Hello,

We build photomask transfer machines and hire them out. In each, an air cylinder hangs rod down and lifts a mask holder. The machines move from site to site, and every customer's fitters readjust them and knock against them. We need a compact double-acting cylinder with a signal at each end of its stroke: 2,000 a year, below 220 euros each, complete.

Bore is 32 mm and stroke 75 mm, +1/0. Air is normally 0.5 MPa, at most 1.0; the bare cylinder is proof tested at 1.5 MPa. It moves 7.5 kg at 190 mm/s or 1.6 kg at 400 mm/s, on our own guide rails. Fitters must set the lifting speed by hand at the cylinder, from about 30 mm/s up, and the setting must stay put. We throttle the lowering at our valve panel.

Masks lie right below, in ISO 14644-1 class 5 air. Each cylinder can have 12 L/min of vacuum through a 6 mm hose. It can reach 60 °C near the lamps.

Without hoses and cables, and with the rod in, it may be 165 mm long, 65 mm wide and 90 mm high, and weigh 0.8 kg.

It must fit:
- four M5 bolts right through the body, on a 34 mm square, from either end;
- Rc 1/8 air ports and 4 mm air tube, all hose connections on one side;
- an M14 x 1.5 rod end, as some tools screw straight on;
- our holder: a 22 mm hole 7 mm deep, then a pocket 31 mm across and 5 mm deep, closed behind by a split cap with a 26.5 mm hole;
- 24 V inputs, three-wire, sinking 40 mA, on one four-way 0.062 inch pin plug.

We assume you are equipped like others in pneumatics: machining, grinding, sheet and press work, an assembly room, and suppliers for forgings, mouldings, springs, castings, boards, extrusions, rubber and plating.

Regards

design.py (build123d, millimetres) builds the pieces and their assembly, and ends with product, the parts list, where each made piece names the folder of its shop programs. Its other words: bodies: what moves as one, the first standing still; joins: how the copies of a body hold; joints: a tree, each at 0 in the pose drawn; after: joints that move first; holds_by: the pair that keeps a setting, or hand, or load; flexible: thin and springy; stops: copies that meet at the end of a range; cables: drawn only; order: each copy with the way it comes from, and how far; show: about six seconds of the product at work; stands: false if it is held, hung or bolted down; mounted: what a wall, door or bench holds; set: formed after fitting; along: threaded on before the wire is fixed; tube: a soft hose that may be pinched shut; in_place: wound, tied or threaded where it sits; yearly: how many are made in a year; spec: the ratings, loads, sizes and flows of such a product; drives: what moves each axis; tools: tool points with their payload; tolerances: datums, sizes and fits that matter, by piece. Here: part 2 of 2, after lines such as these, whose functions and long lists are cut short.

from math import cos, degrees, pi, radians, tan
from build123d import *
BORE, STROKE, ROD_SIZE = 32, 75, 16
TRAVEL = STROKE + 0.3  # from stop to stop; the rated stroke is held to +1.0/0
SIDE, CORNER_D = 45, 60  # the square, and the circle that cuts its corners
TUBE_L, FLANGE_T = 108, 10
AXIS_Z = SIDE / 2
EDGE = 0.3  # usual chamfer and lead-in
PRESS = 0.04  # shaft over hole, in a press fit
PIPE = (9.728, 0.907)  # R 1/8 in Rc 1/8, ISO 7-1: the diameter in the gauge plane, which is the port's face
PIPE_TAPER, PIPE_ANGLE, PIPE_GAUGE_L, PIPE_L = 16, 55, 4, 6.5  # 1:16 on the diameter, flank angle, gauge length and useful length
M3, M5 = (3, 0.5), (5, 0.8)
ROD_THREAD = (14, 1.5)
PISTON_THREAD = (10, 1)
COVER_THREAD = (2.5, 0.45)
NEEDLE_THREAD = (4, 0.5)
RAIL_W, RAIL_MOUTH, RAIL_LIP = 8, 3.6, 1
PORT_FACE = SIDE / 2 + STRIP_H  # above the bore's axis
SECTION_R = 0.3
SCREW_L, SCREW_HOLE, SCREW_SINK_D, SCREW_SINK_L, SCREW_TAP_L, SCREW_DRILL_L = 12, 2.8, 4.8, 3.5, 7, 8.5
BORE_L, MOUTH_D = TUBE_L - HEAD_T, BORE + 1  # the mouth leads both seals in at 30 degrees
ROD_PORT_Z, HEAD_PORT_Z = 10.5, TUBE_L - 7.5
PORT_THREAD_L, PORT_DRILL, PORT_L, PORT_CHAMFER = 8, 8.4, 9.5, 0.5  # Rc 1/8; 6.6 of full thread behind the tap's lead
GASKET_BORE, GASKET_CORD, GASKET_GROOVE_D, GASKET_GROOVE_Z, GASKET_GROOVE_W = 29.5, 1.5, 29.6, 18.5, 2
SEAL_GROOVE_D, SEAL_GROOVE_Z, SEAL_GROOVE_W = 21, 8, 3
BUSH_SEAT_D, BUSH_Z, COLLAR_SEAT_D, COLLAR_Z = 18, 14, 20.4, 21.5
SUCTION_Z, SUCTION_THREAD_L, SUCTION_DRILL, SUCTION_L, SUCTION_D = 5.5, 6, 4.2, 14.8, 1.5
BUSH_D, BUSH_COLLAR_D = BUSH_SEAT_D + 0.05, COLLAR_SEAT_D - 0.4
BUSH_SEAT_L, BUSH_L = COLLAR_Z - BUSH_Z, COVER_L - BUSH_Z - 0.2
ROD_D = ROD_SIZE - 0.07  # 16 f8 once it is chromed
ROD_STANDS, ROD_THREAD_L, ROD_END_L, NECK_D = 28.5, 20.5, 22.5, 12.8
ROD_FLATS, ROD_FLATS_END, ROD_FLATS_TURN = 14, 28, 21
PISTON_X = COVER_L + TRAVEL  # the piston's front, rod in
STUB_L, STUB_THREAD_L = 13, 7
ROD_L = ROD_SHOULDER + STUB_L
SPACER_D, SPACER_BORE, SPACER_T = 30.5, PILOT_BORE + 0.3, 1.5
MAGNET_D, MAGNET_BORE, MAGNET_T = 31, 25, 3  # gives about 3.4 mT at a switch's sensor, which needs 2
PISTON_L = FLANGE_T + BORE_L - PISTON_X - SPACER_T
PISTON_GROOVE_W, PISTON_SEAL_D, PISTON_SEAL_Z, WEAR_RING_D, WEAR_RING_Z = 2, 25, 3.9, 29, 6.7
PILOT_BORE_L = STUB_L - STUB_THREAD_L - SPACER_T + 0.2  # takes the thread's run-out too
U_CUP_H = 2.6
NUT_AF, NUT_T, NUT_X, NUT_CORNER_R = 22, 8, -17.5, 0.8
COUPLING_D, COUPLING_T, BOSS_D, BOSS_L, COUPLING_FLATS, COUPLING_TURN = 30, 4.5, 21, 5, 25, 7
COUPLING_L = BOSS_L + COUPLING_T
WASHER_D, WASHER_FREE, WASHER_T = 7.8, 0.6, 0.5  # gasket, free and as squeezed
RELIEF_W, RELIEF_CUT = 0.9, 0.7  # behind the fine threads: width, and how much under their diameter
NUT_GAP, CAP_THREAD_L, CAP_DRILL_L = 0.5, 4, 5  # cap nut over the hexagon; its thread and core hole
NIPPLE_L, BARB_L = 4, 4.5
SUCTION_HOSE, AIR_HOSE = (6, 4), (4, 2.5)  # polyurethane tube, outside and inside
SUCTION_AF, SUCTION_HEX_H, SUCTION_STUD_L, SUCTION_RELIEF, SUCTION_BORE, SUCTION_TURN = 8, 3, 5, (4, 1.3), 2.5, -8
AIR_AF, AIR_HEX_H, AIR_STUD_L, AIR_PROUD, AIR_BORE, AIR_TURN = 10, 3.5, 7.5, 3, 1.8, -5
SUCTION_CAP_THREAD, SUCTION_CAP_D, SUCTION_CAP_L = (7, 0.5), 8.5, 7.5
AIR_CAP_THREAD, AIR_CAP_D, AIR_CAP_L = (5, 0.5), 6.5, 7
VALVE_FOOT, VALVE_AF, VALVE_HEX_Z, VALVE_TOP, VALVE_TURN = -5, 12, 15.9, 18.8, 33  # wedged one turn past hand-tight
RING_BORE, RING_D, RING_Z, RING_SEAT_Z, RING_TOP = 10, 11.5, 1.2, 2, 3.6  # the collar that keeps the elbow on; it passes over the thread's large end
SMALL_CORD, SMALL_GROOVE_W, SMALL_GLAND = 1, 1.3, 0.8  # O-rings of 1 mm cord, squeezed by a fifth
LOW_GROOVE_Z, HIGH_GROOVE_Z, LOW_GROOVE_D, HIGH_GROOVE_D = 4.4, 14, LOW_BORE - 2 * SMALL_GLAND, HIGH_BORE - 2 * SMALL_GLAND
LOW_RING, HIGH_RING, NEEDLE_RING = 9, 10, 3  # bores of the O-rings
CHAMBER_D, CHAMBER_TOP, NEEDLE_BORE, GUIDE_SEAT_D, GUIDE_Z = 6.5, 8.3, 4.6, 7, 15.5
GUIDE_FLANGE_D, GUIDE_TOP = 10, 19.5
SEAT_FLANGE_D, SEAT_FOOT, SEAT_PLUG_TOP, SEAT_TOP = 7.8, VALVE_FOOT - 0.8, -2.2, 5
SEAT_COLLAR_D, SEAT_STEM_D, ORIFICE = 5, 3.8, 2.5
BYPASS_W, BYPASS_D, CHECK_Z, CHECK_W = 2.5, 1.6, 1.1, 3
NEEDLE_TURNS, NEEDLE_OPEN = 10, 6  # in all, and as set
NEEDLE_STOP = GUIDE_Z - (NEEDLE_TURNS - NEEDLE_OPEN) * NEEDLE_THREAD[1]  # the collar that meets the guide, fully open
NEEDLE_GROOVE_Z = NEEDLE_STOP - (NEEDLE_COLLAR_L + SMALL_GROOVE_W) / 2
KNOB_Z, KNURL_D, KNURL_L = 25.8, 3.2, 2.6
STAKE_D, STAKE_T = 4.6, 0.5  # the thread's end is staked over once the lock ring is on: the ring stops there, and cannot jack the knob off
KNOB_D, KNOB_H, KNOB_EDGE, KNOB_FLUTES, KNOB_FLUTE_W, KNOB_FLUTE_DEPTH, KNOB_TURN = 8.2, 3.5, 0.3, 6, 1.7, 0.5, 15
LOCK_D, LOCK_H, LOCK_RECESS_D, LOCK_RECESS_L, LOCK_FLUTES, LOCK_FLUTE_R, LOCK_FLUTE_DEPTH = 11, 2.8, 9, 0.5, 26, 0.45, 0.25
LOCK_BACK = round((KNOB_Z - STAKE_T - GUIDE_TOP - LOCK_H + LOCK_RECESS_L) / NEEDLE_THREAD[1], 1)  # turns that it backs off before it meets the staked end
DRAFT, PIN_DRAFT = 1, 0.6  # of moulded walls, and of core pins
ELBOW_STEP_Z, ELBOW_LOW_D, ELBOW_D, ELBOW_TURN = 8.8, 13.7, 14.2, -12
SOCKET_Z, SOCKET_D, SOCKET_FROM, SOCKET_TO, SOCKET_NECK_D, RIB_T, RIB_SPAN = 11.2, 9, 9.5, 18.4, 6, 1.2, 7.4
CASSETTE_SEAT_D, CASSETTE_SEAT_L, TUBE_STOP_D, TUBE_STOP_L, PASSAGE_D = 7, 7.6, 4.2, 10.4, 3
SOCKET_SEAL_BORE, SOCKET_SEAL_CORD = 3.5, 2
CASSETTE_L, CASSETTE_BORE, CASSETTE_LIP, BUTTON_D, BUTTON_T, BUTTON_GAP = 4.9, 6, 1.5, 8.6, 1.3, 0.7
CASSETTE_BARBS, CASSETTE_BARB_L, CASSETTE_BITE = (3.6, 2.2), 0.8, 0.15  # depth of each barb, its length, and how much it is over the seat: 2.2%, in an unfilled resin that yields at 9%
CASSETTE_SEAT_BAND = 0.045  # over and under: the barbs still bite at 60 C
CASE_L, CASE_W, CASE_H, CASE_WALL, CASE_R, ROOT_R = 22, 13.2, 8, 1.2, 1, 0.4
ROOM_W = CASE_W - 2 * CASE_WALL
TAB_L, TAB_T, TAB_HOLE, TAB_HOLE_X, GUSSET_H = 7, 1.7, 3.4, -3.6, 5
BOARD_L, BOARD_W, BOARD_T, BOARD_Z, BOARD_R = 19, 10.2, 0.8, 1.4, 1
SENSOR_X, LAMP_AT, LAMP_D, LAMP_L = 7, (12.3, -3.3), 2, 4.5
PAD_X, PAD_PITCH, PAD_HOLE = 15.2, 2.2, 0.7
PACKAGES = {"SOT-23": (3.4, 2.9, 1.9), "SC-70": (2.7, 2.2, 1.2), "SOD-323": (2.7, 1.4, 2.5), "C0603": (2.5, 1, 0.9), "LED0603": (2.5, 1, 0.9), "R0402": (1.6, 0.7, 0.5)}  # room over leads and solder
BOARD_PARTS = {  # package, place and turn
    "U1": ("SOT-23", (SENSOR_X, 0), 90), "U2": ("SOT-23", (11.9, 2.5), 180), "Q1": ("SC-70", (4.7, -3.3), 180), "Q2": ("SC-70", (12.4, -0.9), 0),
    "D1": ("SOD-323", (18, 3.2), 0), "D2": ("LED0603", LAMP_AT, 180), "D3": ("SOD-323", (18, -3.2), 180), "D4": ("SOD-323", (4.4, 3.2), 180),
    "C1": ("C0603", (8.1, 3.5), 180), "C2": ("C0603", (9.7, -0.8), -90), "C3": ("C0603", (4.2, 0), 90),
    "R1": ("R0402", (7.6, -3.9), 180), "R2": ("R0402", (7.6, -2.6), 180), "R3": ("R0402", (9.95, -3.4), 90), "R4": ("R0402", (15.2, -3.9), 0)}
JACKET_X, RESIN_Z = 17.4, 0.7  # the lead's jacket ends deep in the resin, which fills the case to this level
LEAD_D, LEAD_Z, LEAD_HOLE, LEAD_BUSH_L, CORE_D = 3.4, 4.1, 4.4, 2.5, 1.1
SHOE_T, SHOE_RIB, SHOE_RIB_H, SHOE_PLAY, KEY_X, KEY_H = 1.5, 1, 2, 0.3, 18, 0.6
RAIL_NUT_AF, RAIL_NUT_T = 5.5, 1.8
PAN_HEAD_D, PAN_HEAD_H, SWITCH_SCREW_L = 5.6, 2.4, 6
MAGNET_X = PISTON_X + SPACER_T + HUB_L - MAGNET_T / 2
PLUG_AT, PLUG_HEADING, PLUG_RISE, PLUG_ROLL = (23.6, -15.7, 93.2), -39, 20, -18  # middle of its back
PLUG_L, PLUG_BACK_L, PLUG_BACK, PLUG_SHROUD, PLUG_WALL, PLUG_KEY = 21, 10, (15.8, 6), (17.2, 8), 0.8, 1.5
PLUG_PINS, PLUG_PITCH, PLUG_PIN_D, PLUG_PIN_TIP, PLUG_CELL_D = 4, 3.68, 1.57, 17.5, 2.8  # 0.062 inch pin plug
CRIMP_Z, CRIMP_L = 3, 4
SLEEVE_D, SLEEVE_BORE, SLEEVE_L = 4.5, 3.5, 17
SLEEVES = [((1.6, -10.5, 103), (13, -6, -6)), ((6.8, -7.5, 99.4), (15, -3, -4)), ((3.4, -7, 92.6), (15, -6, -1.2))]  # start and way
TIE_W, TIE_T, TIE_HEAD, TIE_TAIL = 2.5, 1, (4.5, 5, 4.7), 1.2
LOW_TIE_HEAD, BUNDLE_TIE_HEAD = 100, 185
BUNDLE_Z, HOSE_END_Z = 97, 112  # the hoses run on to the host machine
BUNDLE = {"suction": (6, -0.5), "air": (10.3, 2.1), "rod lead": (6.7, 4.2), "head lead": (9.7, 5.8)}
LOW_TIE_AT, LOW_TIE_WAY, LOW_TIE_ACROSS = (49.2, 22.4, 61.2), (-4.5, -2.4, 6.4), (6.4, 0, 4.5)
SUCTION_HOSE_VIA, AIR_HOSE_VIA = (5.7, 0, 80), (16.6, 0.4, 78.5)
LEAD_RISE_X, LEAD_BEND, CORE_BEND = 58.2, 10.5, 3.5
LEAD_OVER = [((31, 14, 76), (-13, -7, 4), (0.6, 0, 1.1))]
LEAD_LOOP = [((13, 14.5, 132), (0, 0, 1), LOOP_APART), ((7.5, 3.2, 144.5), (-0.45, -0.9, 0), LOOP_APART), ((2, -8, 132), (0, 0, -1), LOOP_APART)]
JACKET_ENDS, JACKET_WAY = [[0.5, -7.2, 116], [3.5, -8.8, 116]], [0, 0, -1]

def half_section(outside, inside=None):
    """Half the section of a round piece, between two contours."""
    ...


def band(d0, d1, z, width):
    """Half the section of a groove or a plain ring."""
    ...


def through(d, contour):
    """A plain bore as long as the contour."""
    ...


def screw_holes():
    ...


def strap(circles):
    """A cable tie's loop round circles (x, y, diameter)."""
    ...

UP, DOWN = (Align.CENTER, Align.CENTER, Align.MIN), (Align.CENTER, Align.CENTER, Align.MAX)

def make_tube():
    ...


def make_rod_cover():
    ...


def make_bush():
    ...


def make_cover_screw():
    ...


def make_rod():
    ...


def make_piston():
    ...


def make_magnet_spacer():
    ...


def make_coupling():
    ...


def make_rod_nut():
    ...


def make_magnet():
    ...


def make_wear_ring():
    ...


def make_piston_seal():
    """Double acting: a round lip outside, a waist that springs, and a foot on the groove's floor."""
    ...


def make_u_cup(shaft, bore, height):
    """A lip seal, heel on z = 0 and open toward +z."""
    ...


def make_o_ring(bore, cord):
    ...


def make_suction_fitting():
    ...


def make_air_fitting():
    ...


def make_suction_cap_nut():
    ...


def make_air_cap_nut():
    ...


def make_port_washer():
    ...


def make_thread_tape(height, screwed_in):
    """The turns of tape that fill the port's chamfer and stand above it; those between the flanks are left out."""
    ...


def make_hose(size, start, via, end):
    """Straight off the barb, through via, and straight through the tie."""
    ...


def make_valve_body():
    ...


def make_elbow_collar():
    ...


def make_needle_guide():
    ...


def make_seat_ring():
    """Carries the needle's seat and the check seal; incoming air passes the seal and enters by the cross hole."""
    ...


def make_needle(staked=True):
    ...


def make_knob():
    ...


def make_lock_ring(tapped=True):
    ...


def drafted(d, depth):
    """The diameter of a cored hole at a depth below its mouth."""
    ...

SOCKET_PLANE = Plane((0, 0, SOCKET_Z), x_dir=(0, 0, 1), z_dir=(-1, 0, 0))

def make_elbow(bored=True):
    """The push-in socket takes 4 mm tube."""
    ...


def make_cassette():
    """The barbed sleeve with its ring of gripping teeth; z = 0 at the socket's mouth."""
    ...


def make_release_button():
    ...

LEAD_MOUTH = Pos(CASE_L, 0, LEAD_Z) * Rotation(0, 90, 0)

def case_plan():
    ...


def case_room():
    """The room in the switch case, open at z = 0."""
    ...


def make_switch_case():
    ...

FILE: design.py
def make_switch_spacer():
    """Lies under the switch and straddles the rail; z = 0 on the rail."""
    with BuildPart() as spacer:
        extrude(case_plan(), SHOE_T, taper=DRAFT)
        with BuildSketch():
            with Locations(((CASE_L - TAB_L) / 2, 0)), GridLocations(1, RAIL_W + SHOE_RIB + SHOE_PLAY, 1, 2):
                Rectangle(CASE_L + TAB_L - 2 * CASE_R, SHOE_RIB)
        extrude(amount=-SHOE_RIB_H, taper=DRAFT)
        with BuildSketch(Plane.XY.offset(SHOE_T)):  # a key that enters the case and keeps it in line
            with Locations((KEY_X, 0)):
                Rectangle(SHOE_RIB, ROOM_W - SHOE_PLAY)
        extrude(amount=KEY_H, taper=DRAFT)
        fillet([edge for root in spacer.faces().sort_by(Axis.Z).filter_by(Axis.Z).filter_by_position(Axis.Z, 0, 0)[0].inner_wires() for edge in root.edges()], SECTION_R)
        with Locations((TAB_HOLE_X, 0)):
            Hole(TAB_HOLE / 2, SHOE_T)
    return spacer.part


def make_switch_board():
    with BuildPart() as board:
        with BuildSketch():
            with Locations((CASE_L / 2, 0)):
                RectangleRounded(BOARD_L, BOARD_W, BOARD_R)
            with Locations((PAD_X, 0)), GridLocations(1, PAD_PITCH, 1, 3):
                Circle(PAD_HOLE / 2, mode=Mode.SUBTRACT)
        extrude(amount=BOARD_T)
    return board.part


def make_potting():
    """The resin that fills the case round the board, its parts and the end of the lead."""
    room, case, board, pipe = case_room(), make_switch_case(), make_switch_board(), make_light_pipe()
    with BuildPart() as potting:
        add(room)
        split(bisect_by=Plane.XY.offset(RESIN_Z))
        add([case, Pos(0, 0, BOARD_Z) * board, Pos(*LAMP_AT, CASE_H) * pipe, LEAD_MOUTH * make_lead_bush()], mode=Mode.SUBTRACT)
        for package, at, turn in BOARD_PARTS.values():
            with Locations(Location((*at, BOARD_Z + BOARD_T), turn)):
                Box(*PACKAGES[package], align=UP, mode=Mode.SUBTRACT)
        with Locations(LEAD_MOUTH):
            Hole(LEAD_D / 2, CASE_L - JACKET_X)
    return potting.part


def make_light_pipe():
    with BuildPart() as pipe:
        revolve(half_section([(LAMP_D - 0.1, -LAMP_L), (LAMP_D - 0.1, 0), (LAMP_D + 1, 0), (LAMP_D + 0.4, 0.5)]), Axis.Z)
    return pipe.part


def make_lead_bush():
    contour = [(LEAD_HOLE - 0.05, -CASE_WALL), (LEAD_HOLE - 0.05, 0), (LEAD_HOLE + 1.4, 0), (LEAD_HOLE + 0.4, LEAD_BUSH_L)]
    with BuildPart() as bush:
        revolve(half_section(contour, through(LEAD_D, contour)), Axis.Z)
    return bush.part


def make_switch_screw():
    with BuildPart() as screw:
        Cylinder(PAN_HEAD_D / 2, PAN_HEAD_H, align=UP)
        fillet(screw.faces().sort_by(Axis.Z)[-1].edges(), PAN_HEAD_H / 2)
        Cylinder(M3[0] / 2, SWITCH_SCREW_L, align=DOWN)
        with Locations((0, 0, PAN_HEAD_H)), PolarLocations(0, 2, angular_range=180):
            Box(3, 0.6, 1.4, align=DOWN, mode=Mode.SUBTRACT)
    return screw.part


def make_rail_nut():
    with BuildPart() as nut:
        Box(RAIL_NUT_AF, RAIL_NUT_AF, RAIL_NUT_T, align=DOWN)
        Hole(M3[0] / 2)
    return nut.part


def plug_cells():
    return GridLocations(PLUG_PITCH, 1, PLUG_PINS, 1)


def make_plug_housing():
    """z = 0 at its back; the two cut corners of the shroud are its key."""
    with BuildPart() as plug:
        with BuildSketch():
            RectangleRounded(*PLUG_BACK, EDGE)
        extrude(amount=PLUG_BACK_L)
        with BuildSketch(Plane.XY.offset(PLUG_BACK_L)) as shroud:
            Rectangle(*PLUG_SHROUD)
            chamfer(shroud.vertices().group_by(Axis.X)[0], PLUG_KEY)
            fillet(shroud.vertices(), PLUG_WALL)
        extrude(amount=PLUG_L - PLUG_BACK_L)
        with BuildSketch(Plane.XY.offset(PLUG_L)) as mouth:
            Rectangle(PLUG_SHROUD[0] - 2 * PLUG_WALL, PLUG_SHROUD[1] - 2 * PLUG_WALL)
            chamfer(mouth.vertices().group_by(Axis.X)[0], PLUG_KEY - PLUG_WALL / 2)
        extrude(amount=PLUG_BACK_L + PLUG_WALL - PLUG_L, mode=Mode.SUBTRACT)
        with Locations(Plane.YX.rotated((0, 0, 90))), plug_cells():
            CounterBoreHole(PLUG_PIN_D / 2, PLUG_CELL_D / 2, PLUG_BACK_L - 1)
    return plug.part


def make_plug_pin():
    barrel = PLUG_CELL_D - 0.1
    with BuildPart() as pin:
        revolve(half_section([(barrel, CRIMP_Z), (barrel, PLUG_BACK_L - 1), (PLUG_PIN_D + 0.04, PLUG_BACK_L - 1), (PLUG_PIN_D + 0.04, PLUG_PIN_TIP)]), Axis.Z)
        fillet(pin.faces().sort_by(Axis.Z)[-1].edges(), 0.7)
        with Locations((0, 0, CRIMP_Z)):
            Cylinder(barrel / 2 - 0.2, CRIMP_L, align=UP, mode=Mode.SUBTRACT)
    return pin.part


def make_marker_sleeve():
    with BuildPart() as sleeve:
        revolve(band(SLEEVE_BORE, SLEEVE_D, 0, SLEEVE_L), Axis.Z)
    return sleeve.part


def make_cable_tie(circles, head_angle):
    """Its head stands on the first circle."""
    x, y, d = circles[0]
    with BuildPart() as tie:
        with Locations((x, y)), PolarLocations(d / 2 + TIE_T - 0.2, 1, start_angle=head_angle):
            Box(*TIE_HEAD, align=(Align.MIN, Align.CENTER, Align.CENTER))
        fillet(tie.edges(), 0.7)
        with Locations((x, y)), PolarLocations(d / 2, 1, start_angle=head_angle):  # the tail, cut short
            Box(TIE_HEAD[0] + TIE_T + TIE_TAIL, TIE_T, TIE_W, align=(Align.MIN, Align.CENTER, Align.CENTER))
        extrude(strap(circles), TIE_W / 2, both=True)
    return tie.part


# ================================================================ places
def along_bore(x, turn=0):
    """On the bore's axis: a piece's z runs toward the head end, and its y points up."""
    return Location(Plane((x, 0, AXIS_Z), x_dir=(0, 1, 0), z_dir=(1, 0, 0))) * Rotation(0, 0, turn)


def on_strip(x, z=0, turn=0):
    return Location((x, 0, AXIS_Z + PORT_FACE + z), (0, 0, turn))


def on_valve(z=0, turn=0):
    return on_strip(FLANGE_T + HEAD_PORT_Z, z, turn)


def on_rail(sensor_x, way):
    """A switch on the far rail, with its sensor at sensor_x and its lead toward way."""
    return Location(Plane((sensor_x - way * SENSOR_X, SIDE / 2 + SHOE_T, AXIS_Z), x_dir=(way, 0, 0), z_dir=(0, 1, 0)))


def spot(place, x=0, y=0, z=0):
    return list((place * Pos(x, y, z)).position)


def way(place, x=0, y=0, z=0):
    return list((place * Pos(x, y, z)).position - place.position)


AIR_X = FLANGE_T + ROD_PORT_Z
PISTON_FRONT = PISTON_X + SPACER_T
SUCTION_HOSE_AT = spot(on_strip(SUCTION_Z, WASHER_T + SUCTION_HEX_H + NIPPLE_L))
AIR_HOSE_AT = spot(on_strip(AIR_X, AIR_PROUD + AIR_HEX_H + NIPPLE_L))
SOCKET = on_valve(turn=ELBOW_TURN) * Location(SOCKET_PLANE.offset(SOCKET_TO))
SWITCHES = [on_rail(MAGNET_X - TRAVEL, 1), on_rail(MAGNET_X, -1)]  # rod out, rod in
PLUG = Location(PLUG_AT) * Rotation(0, 0, PLUG_HEADING) * Rotation(0, -PLUG_RISE, 0) * Rotation(PLUG_ROLL, 0, 0) * Location(Plane.YZ)
PINS = [PLUG * cell for cell in plug_cells()]
SLEEVE_PLACES = [Location(Plane(start, z_dir=heading)) for start, heading in SLEEVES]
LOW_TIE = Location(Plane(LOW_TIE_AT, x_dir=LOW_TIE_ACROSS, z_dir=LOW_TIE_WAY))
BUNDLE_CIRCLES = [(*BUNDLE[name], d) for name, d in zip(BUNDLE, (SUCTION_HOSE[0], AIR_HOSE[0], LEAD_D, LEAD_D))]
LEAD_CIRCLES = [(-LEAD_D / 2, 0, LEAD_D), (LEAD_D / 2, 0, LEAD_D)]

if __name__ == "__main__":
    cover_screw, pin, sleeve = make_cover_screw(), make_plug_pin(), make_marker_sleeve()
    case, spacer, board, potting = make_switch_case(), make_switch_spacer(), make_switch_board(), make_potting()
    light_pipe, lead_bush, switch_screw, rail_nut = make_light_pipe(), make_lead_bush(), make_switch_screw(), make_rail_nut()
    assembly = Compound(children=[
        along_bore(FLANGE_T) * make_tube(),  # Tube-1
        along_bore(0) * make_rod_cover(),  # Rod cover-1
        along_bore(BUSH_Z) * make_bush(),  # Bush-1
        along_bore(SEAL_GROOVE_Z) * make_u_cup(ROD_D, SEAL_GROOVE_D, U_CUP_H),  # Rod seal-1
        along_bore(GASKET_GROOVE_Z + GASKET_GROOVE_W / 2) * make_o_ring(GASKET_BORE, GASKET_CORD),  # Tube gasket-1
        *[along_bore(SCREW_SINK_L) * hole * Rotation(180, 0, 0) * cover_screw for hole in screw_holes()],  # Cover screw
        along_bore(-ROD_STANDS, ROD_FLATS_TURN) * make_rod(),  # Rod-1
        along_bore(PISTON_X) * make_magnet_spacer(),  # Magnet spacer-1
        along_bore(MAGNET_X - MAGNET_T / 2) * make_magnet(),  # Magnet-1
        along_bore(PISTON_FRONT) * make_piston(),  # Piston-1
        along_bore(PISTON_FRONT + PISTON_SEAL_Z + PISTON_GROOVE_W / 2) * make_piston_seal(),  # Piston seal-1
        along_bore(PISTON_FRONT + WEAR_RING_Z) * make_wear_ring(),  # Wear ring-1
        along_bore(NUT_X) * make_rod_nut(),  # Rod nut-1
        along_bore(NUT_X - COUPLING_L, -COUPLING_TURN) * make_coupling(),  # Coupling-1
        on_strip(SUCTION_Z) * make_port_washer(),  # Port gasket-1
        on_strip(SUCTION_Z, WASHER_T, SUCTION_TURN) * make_suction_fitting(),  # Suction fitting-1
        on_strip(SUCTION_Z, WASHER_T + SUCTION_HEX_H + NUT_GAP) * make_suction_cap_nut(),  # Suction cap nut-1
        Location(SUCTION_HOSE_AT) * make_hose(SUCTION_HOSE, SUCTION_HOSE_AT, SUCTION_HOSE_VIA, BUNDLE["suction"]),  # Suction hose-1
        on_strip(AIR_X) * make_thread_tape(AIR_PROUD, AIR_STUD_L - AIR_PROUD),  # Fitting tape-1
        on_strip(AIR_X, AIR_PROUD, AIR_TURN) * make_air_fitting(),  # Air fitting-1
        on_strip(AIR_X, AIR_PROUD + AIR_HEX_H + NUT_GAP) * make_air_cap_nut(),  # Air cap nut-1
        Location(AIR_HOSE_AT) * make_hose(AIR_HOSE, AIR_HOSE_AT, AIR_HOSE_VIA, BUNDLE["air"]),  # Air hose-1
        on_valve() * make_thread_tape(RING_Z - EDGE, -VALVE_FOOT),  # Valve tape-1
        on_valve(turn=VALVE_TURN) * make_valve_body(),  # Valve body-1
        on_valve(LOW_GROOVE_Z + SMALL_GROOVE_W / 2) * make_o_ring(LOW_RING, SMALL_CORD),  # Lower O-ring-1
        on_valve(HIGH_GROOVE_Z + SMALL_GROOVE_W / 2) * make_o_ring(HIGH_RING, SMALL_CORD),  # Upper O-ring-1
        on_valve(turn=ELBOW_TURN) * make_elbow(),  # Elbow-1
        on_valve() * make_elbow_collar(),  # Elbow collar-1
        SOCKET * Pos(0, 0, -(CASSETTE_SEAT_L + CASSETTE_L) / 2) * make_o_ring(SOCKET_SEAL_BORE, SOCKET_SEAL_CORD),  # Socket seal-1
        SOCKET * make_cassette(),  # Tube cassette-1
        SOCKET * make_release_button(),  # Release button-1
        on_valve() * make_seat_ring(),  # Seat ring-1
        on_valve(CHECK_Z + CHECK_W) * Rotation(180, 0, 0) * make_u_cup(SEAT_STEM_D, CHAMBER_D, U_CUP_H),  # Check seal-1
        on_valve() * make_needle_guide(),  # Needle guide-1
        on_valve() * make_needle(),  # Needle-1
        on_valve(NEEDLE_GROOVE_Z + SMALL_GROOVE_W / 2) * make_o_ring(NEEDLE_RING, SMALL_CORD),  # Needle O-ring-1
        on_valve(GUIDE_TOP) * make_lock_ring(),  # Lock ring-1
        on_valve(KNOB_Z, KNOB_TURN) * make_knob(),  # Knob-1
        *[place * Pos(TAB_HOLE_X, 0, -SHOE_T - RAIL_LIP) * rail_nut for place in SWITCHES],  # Rail nut
        *[place * Pos(0, 0, -SHOE_T) * spacer for place in SWITCHES],  # Switch spacer
        *[place * case for place in SWITCHES],  # Switch case
        *[place * Pos(0, 0, BOARD_Z) * board for place in SWITCHES],  # Switch board
        *[place * potting for place in SWITCHES],  # Potting
        *[place * Pos(*LAMP_AT, CASE_H) * light_pipe for place in SWITCHES],  # Light pipe
        *[place * LEAD_MOUTH * lead_bush for place in SWITCHES],  # Lead bush
        *[place * Pos(TAB_HOLE_X, 0, TAB_T) * switch_screw for place in SWITCHES],  # Switch screw
        LOW_TIE * make_cable_tie(LEAD_CIRCLES, LOW_TIE_HEAD),  # Lead tie-1
        Location((0, 0, BUNDLE_Z)) * make_cable_tie(BUNDLE_CIRCLES, BUNDLE_TIE_HEAD),  # Bundle tie-1
        *[place * sleeve for place in SLEEVE_PLACES],  # Marker sleeve
        PLUG * make_plug_housing(),  # Plug housing-1
        *[place * pin for place in PINS],  # Plug pin
    ])


# ================================================================ the product
def thread(size, male, z0, z1):
    return {"male": male, "d": size[0], "pitch": size[1], "from": [0, 0, z0], "to": [0, 0, z1], **({"taper": f"1:{PIPE_TAPER}"} if size == PIPE else {})}


def port_thread(size, z, length):
    return {**thread(size, False, 0, 0), "from": [0, PORT_FACE, z], "to": [0, PORT_FACE - length, z]}


def fit(d, z, size, place=Location()):
    """The band of a round face."""
    return {"at": spot(place, d / 2, 0, z), "size": size}


def lead(k):
    """A switch's lead: out of its case, up the far side, through both ties and round to the plug."""
    switch, side, up = SWITCHES[k], (-1, 1)[k], [0, 0, 1]
    out, beside = way(switch, 1), side * LEAD_D / 2
    x, y, z = spot(switch, CASE_L + LEAD_BUSH_L, 0, LEAD_Z)
    in_tie = BUNDLE[("rod lead", "head lead")[k]]
    along_rail = [([LEAD_RISE_X + beside + LEAD_BEND, y, z], out)] if k else []
    over, loop = ([(list(Vector(at) + Vector(apart) * beside), heading) for at, heading, apart in stations] for stations in (LEAD_OVER, LEAD_LOOP))
    return [(spot(switch, JACKET_X, 0, LEAD_Z), out), ([x, y, z], out), *along_rail, ([LEAD_RISE_X + beside, y, z + LEAD_BEND], up),
            *[(spot(LOW_TIE, beside, 0, edge), way(LOW_TIE, z=1)) for edge in (-TIE_W / 2, TIE_W / 2)], *over,
            *[([*in_tie, BUNDLE_Z + edge], up) for edge in (-TIE_W / 2, TIE_W / 2)], *loop, (JACKET_ENDS[k], JACKET_WAY)]


def tail(switch, pad):
    """A core's end in the switch, from the jacket down into its pad."""
    return [(spot(switch, JACKET_X, pad * CORE_D, LEAD_Z), way(switch, -1)), (spot(switch, PAD_X, pad * PAD_PITCH, BOARD_Z + BOARD_T), way(switch, z=-1))]


def core(k, sleeve, pin):
    """One core of a lead, from the end of the jacket through a marker sleeve into a pin."""
    start = list(Vector(JACKET_ENDS[k]) + Vector(CORE_D * (1 - sleeve), 0, 0))
    sleeve, pin, beside = SLEEVE_PLACES[sleeve], PINS[pin], (k - 0.5) * CORE_D
    down, along = Vector(JACKET_WAY), Vector(way(sleeve, z=1))
    bend = list(Vector(spot(sleeve, beside)) - (down + along) * CORE_BEND * tan(radians(down.get_angle(along) / 2)))
    return [(start, JACKET_WAY), (bend, JACKET_WAY), (spot(sleeve, beside), way(sleeve, z=1)), (spot(sleeve, beside, 0, SLEEVE_L - SLEEVE_D), way(sleeve, z=1)),
            (spot(pin, z=CRIMP_Z / 2), way(pin, z=1)), (spot(pin, z=CRIMP_Z + CRIMP_L), way(pin, z=1))]


def cable(d, finish, points):
    return {"d": d, "finish": finish, "through": [["frame", at, heading] for at, heading in points]}


ALUMINIUM, NICKEL, RESIN, NYLON, DARK = "aluminium", "nickel", "#e6e0d2 plastic", "#ece4cc plastic", "#2b2d30 plastic"
BROWN, BLUE, BLACK = "#6b3a1c plastic", "#1f5a9c plastic", "black plastic"
FRONT, BACK, TOP, BELOW, FAR = [-1, 0, 0], [1, 0, 0], [0, 0, 1], [0, 0, -1], [0, 1, 0]
VALVE_AT = spot(on_valve())


def put(*copies, come=TOP, travel=30, **more):
    return {"put": list(copies), "from": come, "travel": travel, **more}


def switch_steps(n):
    switch = SWITCHES[n - 1]
    return [{"group": f"switch {n}", "steps": [
        {"put": [f"Switch case-{n}"]},
        put(f"Light pipe-{n}", come=FAR, travel=8),
        put(f"Lead bush-{n}", come=way(switch, 1), travel=8),
        put(f"Switch board-{n}", come=[0, -1, 0], travel=8),
        {"put": [f"Potting-{n}"], "in_place": "poured"}]},
        put(f"Switch spacer-{n}", come=FAR, travel=10),
        put(f"@switch {n}", come=FAR, travel=15),
        put(f"Switch screw-{n}", come=FAR, travel=15)]  # 0.5 N m, with a locking patch on its thread


product = {
    "name": "Clean-room compact air cylinder 32 x 75",
    "yearly": 2000,
    "pieces": {
        "Tube": {"folder": "tube", "material": "aluminium 6063-T6", "finish": ALUMINIUM,
                 "threads": [port_thread(PIPE, ROD_PORT_Z, PORT_THREAD_L), port_thread(PIPE, HEAD_PORT_Z, PORT_THREAD_L),
                             *[{**thread(COVER_THREAD, False, 0, 0), "from": spot(hole), "to": spot(hole, z=SCREW_TAP_L)} for hole in screw_holes()]]},
        "Rod cover": {"folder": "rod_cover", "material": "aluminium 6063-T6", "finish": ALUMINIUM, "threads": [port_thread(M5, SUCTION_Z, SUCTION_THREAD_L)]},
        "Bush": {"folder": "bush", "material": "phosphor bronze", "finish": "bronze"},
        "Rod": {"folder": "rod", "material": "steel C45", "finish": "chrome",
                "threads": [thread(ROD_THREAD, True, 0, ROD_THREAD_L), thread(PISTON_THREAD, True, ROD_L - STUB_THREAD_L, ROD_L)]},
        "Magnet spacer": {"folder": "magnet_spacer", "material": "aluminium 5052-H32", "finish": ALUMINIUM},
        "Piston": {"folder": "piston", "material": "aluminium 6061-T6", "finish": ALUMINIUM, "threads": [thread(PISTON_THREAD, False, PILOT_BORE_L, PISTON_L)]},
        "Coupling": {"folder": "coupling", "material": "stainless steel 303", "finish": "stainless steel", "threads": [thread(ROD_THREAD, False, 0, COUPLING_L)]},
        "Valve body": {"folder": "valve_body", "material": "brass C360", "finish": NICKEL, "threads": [thread(PIPE, True, VALVE_FOOT, VALVE_FOOT + PIPE_L)]},
        "Elbow collar": {"folder": "elbow_collar", "material": "brass C360", "finish": NICKEL},
        "Needle guide": {"folder": "needle_guide", "material": "brass C360", "finish": NICKEL, "threads": [thread(NEEDLE_THREAD, False, GUIDE_Z, GUIDE_TOP)]},
        "Seat ring": {"folder": "seat_ring", "material": "brass C360", "finish": "brass"},
        "Needle": {"folder": "needle", "material": "brass C260", "finish": "blackened steel", "set": True,
                   "threads": [thread(NEEDLE_THREAD, True, NEEDLE_STOP + RELIEF_W, KNOB_Z - STAKE_T)]},
        "Lock ring": {"folder": "lock_ring", "material": "zinc", "finish": "#3a3a3c paint", "threads": [thread(NEEDLE_THREAD, False, 0, LOCK_H - LOCK_RECESS_L)]},
        "Knob": {"folder": "knob", "material": "acetal (POM)", "finish": DARK},
        "Elbow": {"folder": "elbow", "material": "acetal (POM)", "finish": RESIN},
        "Switch case": {"folder": "switch_case", "material": "PBT-GF30", "finish": "black plastic"},
        "Switch spacer": {"folder": "switch_spacer", "material": "PBT-GF30", "finish": "black plastic"},
        "Switch board": {"folder": "switch_board", "material": "FR4", "finish": "green"},
        "Cover screw": {"bought": f"ISO4762 M{COVER_THREAD[0]}x{SCREW_L}", "finish": NICKEL},
        "Tube gasket": {"bought": f"ORING {GASKET_BORE}x{GASKET_CORD}", "material": "rubber NBR"},
        "Lower O-ring": {"bought": f"ORING {LOW_RING}x{SMALL_CORD}", "material": "rubber NBR"},
        "Upper O-ring": {"bought": f"ORING {HIGH_RING}x{SMALL_CORD}", "material": "rubber NBR"},
        "Needle O-ring": {"bought": f"ORING {NEEDLE_RING}x{SMALL_CORD}", "material": "rubber NBR"},
        "Rod seal": {"bought": "pneumatic rod lip seal, U-cup 16 x 21 x 2.6, 16 bar", "material": "rubber NBR", "finish": "black rubber", "grams": 0.4},
        "Piston seal": {"bought": "pneumatic piston seal, double acting, 32 x 25 x 1.7, 16 bar", "material": "rubber NBR", "finish": "black rubber", "grams": 0.6},
        "Check seal": {"bought": "check valve lip seal, U-cup 3.8 x 6.5 x 2.6", "material": "rubber NBR", "finish": "black rubber", "grams": 0.05},
        "Wear ring": {"bought": "split piston guide ring 32 x 29 x 1.9", "material": "PTFE", "finish": "#6b5a45 plastic", "grams": 0.6, "flexible": True},
        "Magnet": {"bought": "bonded NdFeB ring magnet 31 x 25 x 3, 0.68 T, magnetised along", "material": "NdFeB", "finish": "dark grey", "grams": 4.7},
        "Rod nut": {"bought": "hexagon thin nut DIN 936 M14 x 1.5, nickel plated", "material": "steel", "finish": NICKEL, "grams": 17, "threads": [thread(ROD_THREAD, False, 0, NUT_T)]},
        "Suction fitting": {"bought": "miniature hose fitting M5, 6 x 4 tube, 10 bar", "material": "brass", "finish": NICKEL, "grams": 2.6,
                            "threads": [thread(M5, True, -SUCTION_STUD_L, -SUCTION_RELIEF[1]), thread(SUCTION_CAP_THREAD, True, SUCTION_HEX_H + RELIEF_W, SUCTION_HEX_H + NIPPLE_L)]},
        "Suction cap nut": {"bought": "knurled union nut M7 x 0.5 for 6 mm tube", "material": "brass", "finish": NICKEL, "grams": 1.3, "threads": [thread(SUCTION_CAP_THREAD, False, 0, CAP_THREAD_L)]},
        "Air fitting": {"bought": "miniature hose fitting R 1/8, 4 x 2.5 tube, 10 bar", "material": "brass", "finish": NICKEL, "grams": 6.5,
                        "threads": [thread(PIPE, True, -AIR_STUD_L, -PIPE[1]), thread(AIR_CAP_THREAD, True, AIR_HEX_H + RELIEF_W, AIR_HEX_H + NIPPLE_L)]},
        "Air cap nut": {"bought": "knurled union nut M5 x 0.5 for 4 mm tube", "material": "brass", "finish": NICKEL, "grams": 0.9, "threads": [thread(AIR_CAP_THREAD, False, 0, CAP_THREAD_L)]},
        "Port gasket": {"bought": "flat sealing washer M5, 5 x 7.8 x 0.6", "material": "rubber NBR", "finish": "black rubber", "grams": 0.1},
        "Fitting tape": {"bought": "PTFE thread seal tape, 6 mm wide", "material": "PTFE", "finish": "white plastic", "grams": 0.05, "flexible": True},
        "Valve tape": {"bought": "PTFE thread seal tape, 4 mm wide", "material": "PTFE", "finish": "white plastic", "grams": 0.03, "flexible": True},
        "Suction hose": {"bought": "polyurethane air hose 6 x 4, 10 bar", "material": "TPU", "finish": "black plastic", "grams": 1, "tube": SUCTION_HOSE[0]},
        "Air hose": {"bought": "polyurethane air hose 4 x 2.5, 10 bar", "material": "TPU", "finish": "black plastic", "grams": 0.5, "tube": AIR_HOSE[0]},
        "Tube cassette": {"bought": "barbed push-in cartridge for 4 mm tube, 10 bar", "material": "stainless steel", "finish": "stainless steel", "grams": 0.5},
        "Release button": {"bought": "barbed push-in cartridge for 4 mm tube, 10 bar", "material": "acetal (POM)", "finish": RESIN, "grams": 0.15},
        "Socket seal": {"bought": "tube seal 3.5 x 7.5 for a 4 mm push-in cartridge", "material": "rubber NBR", "finish": "black rubber", "grams": 0.05},
        "Rail nut": {"bought": "square thin nut DIN 562 M3", "material": "steel", "finish": "zinc steel", "grams": 0.3, "threads": [thread(M3, False, -RAIL_NUT_T, 0)]},
        "Switch screw": {"bought": f"ISO7045 M3x{SWITCH_SCREW_L}"},
        "Potting": {"bought": "clear epoxy potting resin", "material": "epoxy resin", "finish": "clear", "grams": 1.1},
        "Light pipe": {"bought": "light pipe 4.5 long, for a 2 mm hole", "material": "PC", "finish": "clear", "grams": 0.02},
        "Lead bush": {"bought": "strain relief grommet for 3.4 mm cable", "material": "rubber NBR", "finish": "black rubber", "grams": 0.05},
        "Lead tie": {"bought": "cable tie 2.5 x 100, nylon, 80 N", "material": "pa66", "finish": NYLON, "grams": 0.15, "flexible": True},
        "Bundle tie": {"bought": "cable tie 2.5 x 160, nylon, 80 N", "material": "pa66", "finish": NYLON, "grams": 0.2, "flexible": True},
        "Marker sleeve": {"bought": "wire marker sleeve 3.5 x 17", "material": "PVC", "finish": "white plastic", "grams": 0.15},
        "Plug housing": {"bought": "pin plug 0.062 inch, 4 ways, 250 V 5 A", "material": "pa66", "finish": NYLON, "grams": 1.4},
        "Plug pin": {"bought": "crimp pin terminal 0.062 inch, 5 A", "material": "brass", "finish": "brass", "grams": 0.2},
    },
    "bodies": {
        "frame": ["Tube-1"],
        "piston rings": ["Piston seal-1", "Wear ring-1"],  # they cling to the bore when the rod is turned
        "rod": ["Rod-1", "Magnet spacer-1", "Magnet-1", "Piston-1", "Rod nut-1", "Coupling-1"],
        "needle": ["Needle-1", "Needle O-ring-1", "Knob-1"],
        "lock ring": ["Lock ring-1"],
        "elbow": ["Elbow-1", "Socket seal-1", "Tube cassette-1", "Release button-1"],
    },

    "joins": [
        ["Bush-1", "Rod cover-1", "press"],
        ["Piston-1", "Rod-1", "glue"],  # thread locker, which also seals the thread
        ["Magnet-1", "Piston-1", "glue"],
        ["Elbow collar-1", "Valve body-1", "press"],
        ["Needle guide-1", "Valve body-1", "press"],
        ["Seat ring-1", "Valve body-1", "press"],
        ["Tube cassette-1", "Elbow-1", "press"],  # held by its barbs
        ["Knob-1", "Needle-1", "press"],  # on a knurl
        ["Fitting tape-1", "Air fitting-1", "tie"],  # both tapes are wound on, and crushed in the taper thread
        ["Valve tape-1", "Valve body-1", "tie"],
        ["Suction hose-1", "Suction fitting-1", "press"],  # both hoses are pushed over a barb, and squeezed there by the cap nut
        ["Air hose-1", "Air fitting-1", "press"],
        ["Bundle tie-1", "Suction hose-1", "tie"],
        *[[f"{a}-{n}", f"{b}-{n}", how] for n in (1, 2) for a, b, how in (
            ("Light pipe", "Switch case", "glue"), ("Lead bush", "Switch case", "glue"), ("Potting", "Switch case", "glue"), ("Potting", "Switch board", "glue"))],
        *[[f"Plug pin-{n + 1}", "Plug housing-1", "press"] for n in range(PLUG_PINS)],  # each pin latches by its lances
    ],
    # Only their grip holds seat ring and guide against the needle's thrust, and collar, bush and cartridge against the air.
    "tolerances": {
        "Valve body": {"features": [fit(CHAMBER_D, (VALVE_FOOT + SEAT_PLUG_TOP) / 2, "JS7"), fit(GUIDE_SEAT_D, (GUIDE_Z + VALVE_TOP) / 2, "JS7"),
                                    fit(RING_BORE + PRESS, (RING_SEAT_Z + RING_TOP) / 2, "js7")]},
        "Seat ring": {"features": [fit(CHAMBER_D + PRESS, (VALVE_FOOT + SEAT_PLUG_TOP) / 2, "js7")]},
        "Needle guide": {"features": [fit(GUIDE_SEAT_D + PRESS, (GUIDE_Z + VALVE_TOP) / 2, "js7")]},
        "Elbow collar": {"features": [fit(RING_BORE, (RING_SEAT_Z + RING_TOP) / 2, "JS7")]},
        "Rod cover": {"features": [fit(BUSH_SEAT_D, BUSH_Z + BUSH_SEAT_L / 2, "JS7")]},
        "Bush": {"features": [fit(BUSH_D, BUSH_SEAT_L / 2, "h7")]},
        "Elbow": {"features": [fit(drafted(CASSETTE_SEAT_D, CASSETTE_BARBS[0] - EDGE), SOCKET_TO - CASSETTE_BARBS[0], [-CASSETTE_SEAT_BAND, CASSETTE_SEAT_BAND], Location(SOCKET_PLANE))]},
    },
    "joints": [
        {"name": "stroke", "type": "slide", "on": "frame", "moves": "piston rings", "at": [PISTON_X, 0, AXIS_Z], "axis": FRONT, "range": [0, TRAVEL]},
        {"name": "spin", "type": "hinge", "on": "piston rings", "moves": "rod", "at": [PISTON_FRONT + PISTON_SEAL_Z, 0, AXIS_Z], "axis": FRONT},
        {"name": "needle", "type": "screw", "on": "frame", "moves": "needle", "at": VALVE_AT, "axis": TOP, "pitch": NEEDLE_THREAD[1],
         "range": [-360 * NEEDLE_OPEN, 360 * (NEEDLE_TURNS - NEEDLE_OPEN)], "after": {"lock": 360 * LOCK_BACK}, "holds_by": ["Needle O-ring-1", "Valve body-1"]},
        {"name": "lock", "type": "screw", "on": "needle", "moves": "lock ring", "at": VALVE_AT, "axis": TOP, "pitch": NEEDLE_THREAD[1],
         "range": [0, 360 * LOCK_BACK], "holds_by": ["Lock ring-1", "Needle guide-1"]},
        {"name": "swivel", "type": "hinge", "on": "frame", "moves": "elbow", "at": spot(on_valve(SOCKET_Z)), "axis": TOP, "holds_by": ["Upper O-ring-1", "Elbow-1"]},
    ],
    "stops": [
        {"joint": "stroke", "at": 0, "between": ["Piston-1", "Tube-1"]},
        {"joint": "stroke", "at": TRAVEL, "between": ["Magnet spacer-1", "Rod cover-1"]},
        {"joint": "needle", "at": -360 * NEEDLE_OPEN, "between": ["Needle-1", "Seat ring-1"]},
        {"joint": "needle", "at": 360 * (NEEDLE_TURNS - NEEDLE_OPEN), "between": ["Needle-1", "Needle guide-1"]},
        {"joint": "lock", "at": 0, "between": ["Lock ring-1", "Needle guide-1"]},
        {"joint": "lock", "at": 360 * LOCK_BACK, "between": ["Lock ring-1", "Needle-1"]},
    ],
    # 804 mm2 of piston: 402 N at 0.5 MPa and 804 N at 1.0 MPa; three quarters of that on the way in.
    "drives": [{"joint": "stroke", "by": ["Tube-1", "Piston seal-1"], "rated": 402, "peak": 804, "speed": 400, "brake": False}],
    # The metal stops take 0.15 J, so load and speed are not rated together: 400 mm/s with 1.6 kg, or 190 mm/s with the full 7.5 kg.
    "tools": [{"on": "Coupling-1", "at": [-ROD_STANDS, 0, AXIS_Z], "payload_kg": 7.5}],  # guided by the host
    # Air: 0.05 to 1.0 MPa from the host's five-port valve; the socket extends the rod, the 4 mm hose retracts it.
    # The needle sets the way in: 190 mm/s as drawn, about 430 fully open. The way out is set by a meter-out throttle at the host's end of the 4 mm hose.
    # Suction: about 12 L/min through the 6 mm hose, of the 17 that the 1.5 mm drilling passes. The host's stop circuit dumps the air.
    # One rail: 24 V DC from the host (each switch has its regulator, and takes 7 to 30 V), on pin 1 (brown) and pin 3 (0 V, blue); the host fuses it at 0.2 A.
    # Switch 1 (rod out) sinks 40 mA on pin 2 through the first lead, switch 2 (rod in) on pin 4 through the second; each draws 9 mA.
    "cables": [
        *[cable(LEAD_D, "#8c8782 plastic", lead(k)) for k in (0, 1)],
        *[cable(CORE_D, colour, core(k, sleeve, pin)) for k in (0, 1) for colour, sleeve, pin in ((BROWN, 0, 0), (BLUE, 1, 2), (BLACK, 2, 1 + 2 * k))],
        *[cable(PAD_HOLE, colour, tail(switch, pad)) for switch in SWITCHES for colour, pad in ((BROWN, 1), (BLACK, 0), (BLUE, -1))],
    ],
    "order": [
        {"put": ["Tube-1"]},
        {"group": "piston", "steps": [
            {"put": ["Piston-1"]},
            put("Piston seal-1", come=FRONT, travel=10),
            put("Wear ring-1", come=BACK, travel=10),
            put("Magnet-1", come=FRONT, travel=10),
            put("Magnet spacer-1", come=FRONT, travel=10),
            put("Rod-1", come=FRONT, travel=20)]},
        put("@piston", come=FRONT, travel=110),  # bore, rod, bush and seals take 2.5 g of fluorinated grease
        {"group": "cover", "steps": [
            {"put": ["Rod cover-1"]},
            put("Rod seal-1", come=BACK, travel=25),
            put("Bush-1", come=BACK, travel=15),
            put("Tube gasket-1", come=BACK, travel=10)]},
        put("@cover", come=FRONT, travel=60),
        put(*[f"Cover screw-{n}" for n in (1, 2, 3, 4)], come=FRONT, travel=25),  # 0.8 N m, with removable thread locker
        put("Rod nut-1", come=FRONT, travel=25),
        put("Coupling-1", come=FRONT, travel=15),
        {"group": "controller", "steps": [
            {"put": ["Valve body-1"]},
            put("Upper O-ring-1", come=BELOW, travel=25),
            put("Lower O-ring-1", come=BELOW, travel=15),
            put("Elbow-1", come=BELOW, travel=25),
            put("Elbow collar-1", come=BELOW, travel=12),
            put("Socket seal-1", come=way(SOCKET, z=1), travel=10),
            put("Tube cassette-1", "Release button-1", come=way(SOCKET, z=1), travel=10),
            {"group": "seat", "steps": [{"put": ["Seat ring-1"]}, put("Check seal-1", travel=6)]},
            put("@seat", come=BELOW, travel=15),
            {"group": "throttle", "steps": [
                {"put": ["Needle guide-1"]},
                put("Needle-1", come=BELOW, travel=15),
                put("Lock ring-1", travel=12),  # the thread's end is then staked, with the needle fully open and held in a split threaded collet right under the stake
                put("Needle O-ring-1", come=BELOW, travel=12)]},
            put("@throttle", travel=20),
            put("Knob-1", travel=6),
            {"put": ["Valve tape-1"], "in_place": "wound"}]},
        put("@controller", travel=12),  # both taper threads take 7 N m
        {"group": "air fitting", "steps": [{"put": ["Air fitting-1"]}, {"put": ["Fitting tape-1"], "in_place": "wound"}]},
        put("@air fitting", travel=10),
        put("Port gasket-1", travel=5),
        put("Suction fitting-1", travel=10),
        put("Air hose-1", travel=10),
        {"put": ["Air cap nut-1"], "along": "Air hose-1"},
        put("Suction hose-1", travel=10),
        {"put": ["Suction cap nut-1"], "along": "Suction hose-1"},
        put("Rail nut-1", "Rail nut-2", come=BACK, travel=110),
        *switch_steps(1),
        *switch_steps(2),
        {"put": ["Lead tie-1", "Bundle tie-1"], "in_place": "tied"},
        {"put": [f"Marker sleeve-{n}" for n in (1, 2, 3)], "in_place": "threaded"},
        {"group": "plug", "steps": [{"put": ["Plug housing-1"]}, put(*[f"Plug pin-{n + 1}" for n in range(PLUG_PINS)], come=way(PLUG, z=-1), travel=20)]},
        put("@plug", come=way(PLUG, z=1), travel=20),
    ],
    "show": [
        {"move": {"stroke": TRAVEL}, "seconds": 0.8},
        {"move": {"stroke": 0}, "seconds": 0.8},
        {"move": {"swivel": 60}, "seconds": 0.5},
        {"move": {"lock": 360 * LOCK_BACK}, "seconds": 0.6},
        {"move": {"needle": -720}, "seconds": 0.8},
        {"move": {"lock": 720}, "seconds": 0.5},
        {"move": {"stroke": TRAVEL}, "seconds": 0.8},
        {"move": {"spin": 90}, "seconds": 0.5},
        {"move": {"stroke": 0, "spin": 0, "swivel": 0}, "seconds": 1.8},
    ],
    "stands": False,
    "mounted": ["Tube-1"],
    "spec": {
        "grams": 680,
        "size": [146.5, None, None],
        "volts": 24,
        "mates": [["Tube-1", "holes 34"], ["Rod-1", "M14x1.5"], ["Tube-1", "Rc1/8"], ["Rod cover-1", "M5"]],
        "loads": [{"in": "Tube-1", "bar": 10}, {"in": "Elbow-1", "bar": 10}, {"on": "Coupling-1", "newtons": 603, "way": FRONT}],
        "flows": [
            # The needle throttles and shuts only the air that leaves; air that enters passes the check seal.
            {"of": "air", "bar": 10, "in": [FLANGE_T + BORE_L - 1, 0, AXIS_Z + BORE / 2 - 2], "out": spot(SOCKET, z=-CASSETTE_SEAT_L - 1),
             "open": {"needle": 360 * (NEEDLE_TURNS - NEEDLE_OPEN)}, "shut": {"needle": -360 * NEEDLE_OPEN}, "bore": 1.5},
            {"of": "air", "bar": 10, "in": [*BUNDLE["air"], HOSE_END_Z - 2], "out": [PISTON_X / 2, 0, AXIS_Z + BORE / 2 - 2], "bore": 1.5},
        ],
    },
}
